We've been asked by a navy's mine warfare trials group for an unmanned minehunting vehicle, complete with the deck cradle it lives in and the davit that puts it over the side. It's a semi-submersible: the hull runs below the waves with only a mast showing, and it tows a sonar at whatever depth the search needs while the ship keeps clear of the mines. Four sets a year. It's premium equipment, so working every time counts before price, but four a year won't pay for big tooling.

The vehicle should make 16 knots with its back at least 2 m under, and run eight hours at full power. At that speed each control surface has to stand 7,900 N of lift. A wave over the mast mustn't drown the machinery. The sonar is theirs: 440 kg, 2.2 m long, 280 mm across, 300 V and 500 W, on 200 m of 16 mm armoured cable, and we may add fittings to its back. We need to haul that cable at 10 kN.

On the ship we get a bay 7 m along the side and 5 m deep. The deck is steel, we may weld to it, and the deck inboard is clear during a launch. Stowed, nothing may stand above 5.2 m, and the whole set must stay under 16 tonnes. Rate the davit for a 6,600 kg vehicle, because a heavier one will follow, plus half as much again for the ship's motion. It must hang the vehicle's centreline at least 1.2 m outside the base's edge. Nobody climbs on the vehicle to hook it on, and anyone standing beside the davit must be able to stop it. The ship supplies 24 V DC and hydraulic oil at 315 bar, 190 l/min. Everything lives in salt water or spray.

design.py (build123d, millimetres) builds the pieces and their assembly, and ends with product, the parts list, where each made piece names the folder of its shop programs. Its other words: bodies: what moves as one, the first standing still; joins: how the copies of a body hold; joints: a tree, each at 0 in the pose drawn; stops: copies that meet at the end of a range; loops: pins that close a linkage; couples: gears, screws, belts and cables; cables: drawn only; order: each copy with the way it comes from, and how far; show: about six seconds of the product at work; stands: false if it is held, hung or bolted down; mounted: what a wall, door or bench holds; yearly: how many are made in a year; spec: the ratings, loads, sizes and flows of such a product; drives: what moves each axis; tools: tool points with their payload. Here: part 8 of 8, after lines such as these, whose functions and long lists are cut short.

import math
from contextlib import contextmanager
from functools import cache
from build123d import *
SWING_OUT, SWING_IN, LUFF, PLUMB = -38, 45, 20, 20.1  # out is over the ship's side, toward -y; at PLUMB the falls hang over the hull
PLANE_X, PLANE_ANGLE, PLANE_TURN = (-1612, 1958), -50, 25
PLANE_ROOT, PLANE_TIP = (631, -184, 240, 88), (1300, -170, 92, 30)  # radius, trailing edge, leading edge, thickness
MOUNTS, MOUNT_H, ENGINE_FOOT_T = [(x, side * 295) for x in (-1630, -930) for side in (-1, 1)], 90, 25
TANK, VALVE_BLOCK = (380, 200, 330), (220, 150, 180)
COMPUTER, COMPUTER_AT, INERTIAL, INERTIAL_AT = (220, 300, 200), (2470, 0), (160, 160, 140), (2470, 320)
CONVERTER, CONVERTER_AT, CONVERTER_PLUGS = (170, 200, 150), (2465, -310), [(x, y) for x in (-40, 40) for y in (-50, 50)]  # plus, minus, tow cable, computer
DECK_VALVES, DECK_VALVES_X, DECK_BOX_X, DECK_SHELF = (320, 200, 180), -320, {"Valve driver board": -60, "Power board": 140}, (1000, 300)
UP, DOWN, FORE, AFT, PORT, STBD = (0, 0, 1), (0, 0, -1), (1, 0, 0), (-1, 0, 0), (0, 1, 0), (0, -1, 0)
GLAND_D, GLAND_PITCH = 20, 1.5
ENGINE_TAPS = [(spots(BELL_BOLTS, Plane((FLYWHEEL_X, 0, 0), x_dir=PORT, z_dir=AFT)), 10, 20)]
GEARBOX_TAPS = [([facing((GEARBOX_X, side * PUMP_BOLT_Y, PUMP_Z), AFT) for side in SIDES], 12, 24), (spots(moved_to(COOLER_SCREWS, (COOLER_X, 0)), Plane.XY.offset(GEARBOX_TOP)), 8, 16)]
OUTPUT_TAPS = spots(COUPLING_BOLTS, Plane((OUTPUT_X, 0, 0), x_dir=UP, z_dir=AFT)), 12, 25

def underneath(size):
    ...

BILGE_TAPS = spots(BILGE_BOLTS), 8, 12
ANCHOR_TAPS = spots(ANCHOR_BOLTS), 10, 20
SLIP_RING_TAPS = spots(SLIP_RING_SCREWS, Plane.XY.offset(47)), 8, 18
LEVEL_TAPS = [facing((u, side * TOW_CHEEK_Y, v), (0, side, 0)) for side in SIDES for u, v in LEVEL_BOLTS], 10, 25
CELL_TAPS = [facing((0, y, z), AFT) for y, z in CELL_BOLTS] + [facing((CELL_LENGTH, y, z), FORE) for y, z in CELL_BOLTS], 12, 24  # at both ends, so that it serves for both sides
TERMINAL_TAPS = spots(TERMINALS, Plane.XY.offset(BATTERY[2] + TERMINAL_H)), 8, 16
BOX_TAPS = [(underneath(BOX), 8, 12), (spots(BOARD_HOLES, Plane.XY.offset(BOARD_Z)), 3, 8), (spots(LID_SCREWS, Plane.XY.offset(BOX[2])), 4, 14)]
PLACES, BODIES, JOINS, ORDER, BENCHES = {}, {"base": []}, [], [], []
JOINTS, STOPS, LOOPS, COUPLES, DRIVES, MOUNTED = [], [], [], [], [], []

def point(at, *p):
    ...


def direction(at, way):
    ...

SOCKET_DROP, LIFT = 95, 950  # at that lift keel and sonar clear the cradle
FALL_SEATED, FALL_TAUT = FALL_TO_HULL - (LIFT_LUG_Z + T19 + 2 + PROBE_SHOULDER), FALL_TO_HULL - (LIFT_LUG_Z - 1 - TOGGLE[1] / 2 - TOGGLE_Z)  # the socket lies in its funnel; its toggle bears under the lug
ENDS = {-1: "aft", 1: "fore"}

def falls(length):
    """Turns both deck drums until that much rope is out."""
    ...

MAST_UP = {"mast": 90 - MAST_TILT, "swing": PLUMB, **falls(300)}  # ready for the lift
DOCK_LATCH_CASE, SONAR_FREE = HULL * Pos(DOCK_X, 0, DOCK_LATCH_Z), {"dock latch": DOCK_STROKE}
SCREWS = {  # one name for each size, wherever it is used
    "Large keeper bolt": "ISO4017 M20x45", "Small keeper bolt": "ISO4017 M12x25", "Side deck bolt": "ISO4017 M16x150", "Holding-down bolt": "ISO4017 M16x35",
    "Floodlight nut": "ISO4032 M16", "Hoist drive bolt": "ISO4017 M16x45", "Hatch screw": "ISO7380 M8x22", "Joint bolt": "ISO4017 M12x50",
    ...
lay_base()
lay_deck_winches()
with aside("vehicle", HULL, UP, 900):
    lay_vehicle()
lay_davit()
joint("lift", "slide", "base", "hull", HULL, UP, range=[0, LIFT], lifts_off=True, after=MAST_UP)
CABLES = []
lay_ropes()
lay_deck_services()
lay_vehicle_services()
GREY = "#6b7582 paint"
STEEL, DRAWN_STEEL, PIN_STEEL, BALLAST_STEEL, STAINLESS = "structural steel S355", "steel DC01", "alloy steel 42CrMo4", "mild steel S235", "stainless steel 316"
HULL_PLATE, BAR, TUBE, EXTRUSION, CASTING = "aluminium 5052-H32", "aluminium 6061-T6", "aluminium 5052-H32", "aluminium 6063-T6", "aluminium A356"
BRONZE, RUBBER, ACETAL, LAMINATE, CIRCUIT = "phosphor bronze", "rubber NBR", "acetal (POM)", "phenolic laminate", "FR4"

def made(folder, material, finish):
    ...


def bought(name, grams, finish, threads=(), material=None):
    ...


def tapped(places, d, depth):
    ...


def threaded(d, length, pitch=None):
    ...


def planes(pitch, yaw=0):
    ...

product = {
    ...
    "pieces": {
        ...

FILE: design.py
        "Engine": bought("marine diesel engine, 6 cylinders, 5.9 l, snorkel rating 275 kW at 3000 rpm with its turbocharger matched to 35 kPa of back pressure, with heat exchanger, sea-water pump, 150 mm high-rise exhaust elbow, starter and 24 V 100 A alternator", 520000, "#d9d6c8 paint", [t for row in ENGINE_TAPS for t in tapped(*row)]),
        "Crankshaft": bought("marine diesel engine, 6 cylinders, 5.9 l, snorkel rating 275 kW at 3000 rpm with its turbocharger matched to 35 kPa of back pressure, with heat exchanger, sea-water pump, 150 mm high-rise exhaust elbow, starter and 24 V 100 A alternator", 85000, "steel"),
        "Gearbox case": bought("marine reversing gearbox 3:1, 900 N m input, SAE 3 housing, with live SAE B power take-off, 24 V shift solenoids and speed pick-up", 75000, "#9aa3ab paint", [t for row in GEARBOX_TAPS for t in tapped(*row)]),
        "Gearbox input": bought("marine reversing gearbox 3:1, 900 N m input, SAE 3 housing, with live SAE B power take-off, 24 V shift solenoids and speed pick-up", 12000, "steel"),
        "Gearbox output": bought("marine reversing gearbox 3:1, 900 N m input, SAE 3 housing, with live SAE B power take-off, 24 V shift solenoids and speed pick-up", 18000, "steel", tapped(*OUTPUT_TAPS)),
        "Engine mount": bought("resilient engine mount 120 x 90, M16", 2500, "black rubber", threaded(16, 18) + tapped([Pos(0, 0, MOUNT_H)], 16, 26)),
        "Engine bed": made("engine_bed", HULL_PLATE, GREY),
        "Engine bearer": made("engine_bearer", HULL_PLATE, GREY),
        "Bearer knee": made("bearer_knee", HULL_PLATE, GREY),
        "Oil tank": bought("hydraulic reservoir 22 l with return filter and level switch, filled", 32000, "#3d566e paint", tapped(underneath(TANK), 8, 12)),
        "Valve block": bought("hydraulic valve block, 8 proportional sections 24 V 1.2 A, with pressure transducer, shore inlet and junction box", 30000, "#30343a paint", tapped(underneath(VALVE_BLOCK), 8, 12)),
        "Deck valve block": bought("hydraulic valve block 315 bar 190 l/min, 4 proportional sections 24 V 1.2 A, with port relief valves and pressure transducers", 62000, "#30343a paint", tapped(underneath(DECK_VALVES), 8, 12)),
        "Accumulator": bought("bladder accumulator 4 l, 330 bar", 14000, "#a32c24 paint", threaded(24, 18)),
        "Bilge pump": bought("self-priming bilge pump 24 V 3 A with non-return valve", 1500, "#a32c24 plastic", tapped(*BILGE_TAPS)),
        "Strum box": bought("low-profile strum box with non-return valve and level switch, for 20 mm hose", 150, "#2b2b2b plastic"),
        "Leak probe": bought("leak probe 24 V, two electrodes", 35, "#2b2b2b plastic"),
        "Trim ballast": bought("steel shot in epoxy resin, for poured ballast, 5.1 kg/l, 27.9 l", 142000, "#4d545c plastic", material="resin"),
        "Oil pump": bought("hydraulic piston pump 18 cm3, 200 bar, SAE B flange", 13000, "#30343a paint"),
        "Oil cooler": bought("marine shell-and-tube oil cooler 12 kW at 30 K, 60 l/min, cupro-nickel, with thermostatic bypass", 6000, "#9aa3ab paint"),
        "Air spigot": made("air_spigot", TUBE, GREY),
        "Separator lid": made("separator_lid", HULL_PLATE, GREY),
        "Separator bowl": made("separator_bowl", HULL_PLATE, GREY),
        "Air hose": bought("reinforced rubber hose, 139 mm bore", 600, "black rubber"),
        "Hose clip": bought("worm-drive hose clip 140 to 160 mm, stainless", 90, "stainless steel"),
        "Air elbow arm": made("air_elbow_arm", TUBE, GREY),
        "Air elbow leg": made("air_elbow_leg", TUBE, GREY),
        "Air elbow flange": made("air_elbow_flange", HULL_PLATE, GREY),
        "Air elbow gasket": made("air_elbow_gasket", RUBBER, "black rubber"),
        "Winch floor": made("winch_floor", HULL_PLATE, GREY),
        "Winch base": made("winch_base", HULL_PLATE, GREY),
        "Winch drive cheek": made("winch_drive_cheek", HULL_PLATE, GREY),
        "Winch bearing cheek": made("winch_bearing_cheek", HULL_PLATE, GREY),
        "Tow barrel": made("tow_barrel", STAINLESS, "stainless steel"),
        "Tow drive flange": made("tow_drive_flange", STAINLESS, "stainless steel"),
        "Tow idle flange": made("tow_idle_flange", STAINLESS, "stainless steel"),
        "Tow cable": bought("armoured electro-optical tow cable 16 mm, 600 V, 2.5 mm2 cores, 200 m", 170000, "#30343a plastic"),
        "Cable anchor": bought("armour termination 40 kN for 16 mm tow cable, with oil-filled break-out, stainless", 1900, "stainless steel", tapped(*ANCHOR_TAPS)),
        "Tow drive case": bought("subsea hydraulic winch motor with planetary gearbox 40:1, 4.5 kN m, with spring-applied brake and encoder", 42000, "#30343a paint"),
        "Tow drive hub": bought("subsea hydraulic winch motor with planetary gearbox 40:1, 4.5 kN m, with spring-applied brake and encoder", 24000, "#30343a paint"),
        "Tow stub": made("tow_stub", STAINLESS, "stainless steel"),
        "Tow bearing housing": bought("flanged sealed spherical roller bearing unit, 60 mm, stainless", 5500, "stainless steel", tapped(*SLIP_RING_TAPS)),
        "Tow bearing ring": bought("flanged sealed spherical roller bearing unit, 60 mm, stainless", 900, "steel"),
        "Slip ring stator": bought("electro-optical slip ring, 6 ways of 600 V 5 A and 2 fibres, pressure-compensated", 3500, "stainless steel"),
        "Slip ring rotor": bought("electro-optical slip ring, 6 ways of 600 V 5 A and 2 fibres, pressure-compensated", 1200, "stainless steel", threaded(24, 20)),
        "Level wind beam": bought("level-wind linear unit, hydraulic motor and self-locking lead screw, 260 mm travel, with position transducer and end switches", 14000, "stainless steel", tapped(*LEVEL_TAPS)),
        "Level wind carriage": bought("level-wind linear unit, hydraulic motor and self-locking lead screw, 260 mm travel, with position transducer and end switches", 4000, "stainless steel"),
        "Cell saddle": made("cell_saddle", HULL_PLATE, GREY),
        "Fuel cell": bought("rigid composite fuel cell 375 l with sea-water compensation bladder, 24 V metering valve and dry-break couplings, filled with diesel", 345000, "#2b2b2b rubber", tapped(*CELL_TAPS)),
        "Shelf bearer": made("shelf_bearer", HULL_PLATE, GREY),
        "Electronics shelf": made("electronics_shelf", HULL_PLATE, GREY),
        "Battery": bought("sealed AGM battery 12 V 200 Ah, M8 terminals, with central vent spigot", 62000, "#2b2b2b plastic", tapped(*TERMINAL_TAPS)),
        "Battery fuse": bought("triple terminal fuse block with a 300 A, a 30 A and a 40 A fuse", 350, "red plastic"),
        "Battery strap": made("battery_strap", HULL_PLATE, GREY),
        "Battery chock": made("battery_chock", HULL_PLATE, GREY),
        "Computer": bought("sealed vehicle computer with network switch, radios and sonar recorder, 24 V 150 W", 14000, "#30343a paint", tapped(underneath(COMPUTER), 8, 12)),
        "Inertial unit": bought("inertial navigation unit with depth and leak inputs, 24 V 15 W", 4500, "#c9a227 paint", tapped(underneath(INERTIAL), 8, 12)),
        "Sonar converter": bought("sealed isolated DC-DC converter 24 V to 300 V, 600 W, with enable input, earth-fault trip and fibre modem", 6000, "#9aa3ab paint", tapped(underneath(CONVERTER), 8, 12)),
        "Pressure sensor": bought("subsea pressure transmitter 0.5 to 4 bar absolute, 24 V, M20 x 1.5", 350, "stainless steel", threaded(GLAND_D, 10, GLAND_PITCH)),
        "Service coupling": bought("self-sealing bulkhead quick coupling DN 10, 250 bar, M20 x 1.5, with cap, stainless", 160, "stainless steel", threaded(GLAND_D, 10, GLAND_PITCH)),
        "Service socket": bought("wet-mate bulkhead socket 24 V 30 A with data pins, M20 x 1.5, with cap", 190, "black rubber", threaded(GLAND_D, 10, GLAND_PITCH)),
        "Isolator switch": bought("subsea latching stop switch 24 V, M20 x 1.5", 240, "#a32c24 plastic", threaded(GLAND_D, 10, GLAND_PITCH)),
        "Control box": bought("die-cast aluminium enclosure 160 x 240 x 80, IP67", 1700, "#9aa3ab paint", [t for row in BOX_TAPS for t in tapped(*row)]),
        "Control box lid": bought("enclosure lid 160 x 240 with seal and three keyed sockets, IP67", 650, "#9aa3ab paint"),
        "Valve driver board": made("valve_driver_board", CIRCUIT, "green"),
        "Power board": made("power_board", CIRCUIT, "green"),
        "Starboard mast bracket": made("starboard_mast_bracket", HULL_PLATE, GREY),
        "Port mast bracket": made("port_mast_bracket", HULL_PLATE, GREY),
        "Bracket rod": made("bracket_rod", BAR, GREY),
        "Mast switch": bought("subsea inductive end switch 24 V, 50 mm range on all metals", 600, GREY),
        "Trunnion": made("trunnion", STAINLESS, GREY),
        "Air trunnion": made("air_trunnion", STAINLESS, GREY),
        "Swivel seal": {"bought": "ORING 132x5"},
        "Trunnion seal": {"bought": "ORING 72x5"},
        "Air bush": made("air_bush", LAMINATE, "#5a3a22 plastic"),
        "Mast bush": made("mast_bush", LAMINATE, "#5a3a22 plastic"),
        "Mast shim": made("mast_shim", STAINLESS, "stainless steel"),
        "Air shim": made("air_shim", STAINLESS, "stainless steel"),
        "Foot boss": made("foot_boss", BAR, GREY),
        "Air boss": made("air_boss", BAR, GREY),
        "Foot shell": made("foot_shell", HULL_PLATE, GREY),
        "Foot side": made("foot_side", HULL_PLATE, GREY),
        "Foot plate": made("foot_plate", HULL_PLATE, GREY),
        "Crank lug": made("crank_lug", HULL_PLATE, GREY),
        "Mast ram lug": made("mast_ram_lug", HULL_PLATE, GREY),
        "Mast ram barrel": bought("hydraulic cylinder 80/40 x 408, 200 bar, stainless, with counterbalance valves and position transducer", 15000, GREY),
        "Mast ram rod": bought("hydraulic cylinder 80/40 x 408, 200 bar, stainless, with counterbalance valves and position transducer", 8000, "chrome"),
        "Mast tube": made("mast_tube", EXTRUSION, GREY),
        "Mast flare": made("mast_flare", CASTING, GREY),
        "Stay post": made("stay_post", BAR, GREY),
        "Head deck": made("head_deck", HULL_PLATE, GREY),
        "Head gasket": made("head_gasket", RUBBER, "black rubber"),
        "Mast head": made("mast_head", CASTING, GREY),
        "Beacon": bought("strobe beacon with satellite antenna, 24 V 10 W", 500, GREY, threaded(GLAND_D, 10, GLAND_PITCH)),
        "Camera": bought("panoramic mast camera 24 V 12 W", 2600, GREY, threaded(GLAND_D, 10, GLAND_PITCH)),
        "Radio antenna": bought("UHF stub antenna, 50 W", 900, GREY, threaded(GLAND_D, 10, GLAND_PITCH)),
        "Stay lug": made("stay_lug", HULL_PLATE, GREY),
        "Stay": made("stay", TUBE, GREY),
        "Stay blade": made("stay_blade", HULL_PLATE, GREY),
        "Stay boss": made("stay_boss", HULL_PLATE, GREY),
        "Hoop": made("hoop", TUBE, GREY),
        "Hoop foot": made("hoop_foot", HULL_PLATE, GREY),
        "Reflector strut": made("reflector_strut", BAR, GREY),
        "Reflector disc": made("reflector_disc", HULL_PLATE, GREY),
        "Reflector half": made("reflector_half", HULL_PLATE, GREY),
        "Reflector quarter": made("reflector_quarter", HULL_PLATE, GREY),
        "Whip guard": made("whip_guard", TUBE, GREY),
        "Whip foot": made("whip_foot", BAR, GREY),
        "Whip pad": made("whip_pad", HULL_PLATE, GREY),
        "Mast cleat": made("mast_cleat", HULL_PLATE, GREY),
        "Rest post": made("rest_post", TUBE, GREY),
        "Rest cap": made("rest_cap", HULL_PLATE, GREY),
        "Rest pad": made("rest_pad", RUBBER, "black rubber"),
        "Rest cheek": made("rest_cheek", HULL_PLATE, GREY),
        "Rest rib": made("rest_rib", HULL_PLATE, GREY),
        "Snorkel riser": made("snorkel_riser", TUBE, GREY),
        "Return bend": bought("short-radius return bend 4 in, ASME B16.9, aluminium", 950, "aluminium"),
        "Valve seat": made("valve_seat", BAR, GREY),
        "Spindle bush": bought("PTFE-lined polymer plain bush 1/2 x 5/8 x 3/8 in", 1, "#2b2b2b plastic"),
        "Valve disc": made("valve_disc", BRONZE, "bronze"),
        "Valve spindle": made("valve_spindle", STAINLESS, "stainless steel"),
        "Slotted lever": made("slotted_lever", STAINLESS, "stainless steel"),
        "Bell crank": made("bell_crank", STAINLESS, "stainless steel"),
        "Wave flap": made("wave_flap", STAINLESS, "stainless steel"),
        "Valve post": made("valve_post", HULL_PLATE, GREY),
        "Float": bought("stainless float 90 x 140, M8", 260, "stainless steel", tapped([Pos(0, 0, 0)], 8, 14)),
        "Crank screw": bought("shoulder screw ISO 7379 10 x 8 M8, stainless", 15, "stainless steel", threaded(8, 11)),
        "Lever pin": bought("coiled spring pin ISO 8748 8 x 16, stainless", 5, "stainless steel"),
        "Stop pin": bought("coiled spring pin ISO 8748 6 x 20, stainless", 4, "stainless steel"),
        **{name: {"bought": size, "finish": GREY} for name, size in SCREWS.items()},
    },
    "bodies": BODIES,
    "joins": JOINS,
    "joints": JOINTS,
    "stops": STOPS,
    "loops": LOOPS,
    "couples": COUPLES,
    "drives": DRIVES,
    "tools": [{"on": f"Fall socket-{k + 1}", "at": point(at), "payload_kg": kg} for k, (at, kg) in enumerate(zip(PLACES["Fall socket"], (3700, 3300)))],
    "cables": CABLES,
    "order": ORDER,
    "show": [
        {"move": {"swing": SWING_IN, "luff": LUFF, **falls(900)}, "seconds": 1.2},
        {"move": {"mast": MAST_UP["mast"]}, "seconds": 1},
        {"move": {**MAST_UP, "luff": 0, **falls(FALL_SEATED - 400)}, "seconds": 1},
        {"move": falls(FALL_SEATED), "seconds": 0.5},
        {"move": {f"{end} toggle": 90 for end in ENDS.values()}, "seconds": 0.3},
        {"move": falls(FALL_TAUT), "seconds": 0.2},
        {"move": {"lift": LIFT, **falls(FALL_TAUT - LIFT)}, "seconds": 0.8},
        {"move": SONAR_FREE, "seconds": 0.2},
        {"move": {"propeller": 720, "tow drum": 150, "level wind": 20, **planes(PLANE_TURN)}, "seconds": 0.8},
        {"move": {"propeller": 1440, "tow drum": 0, "level wind": 0, **planes(-PLANE_TURN)}, "seconds": 0.8},
    ],
    "stands": False,
    "mounted": MOUNTED,
    "spec": {
        "grams": 13600000,
        "volts": 24,
        "loads": [{"on": f"Plane-{k + 1}", "newtons": 7900, "way": direction(at, PORT), "at": point(at, 85, 0, PLANE_ROOT[0] + 300)} for k, at in enumerate(PLACES["Plane"])],  # their lift at 16 knots
    },
}
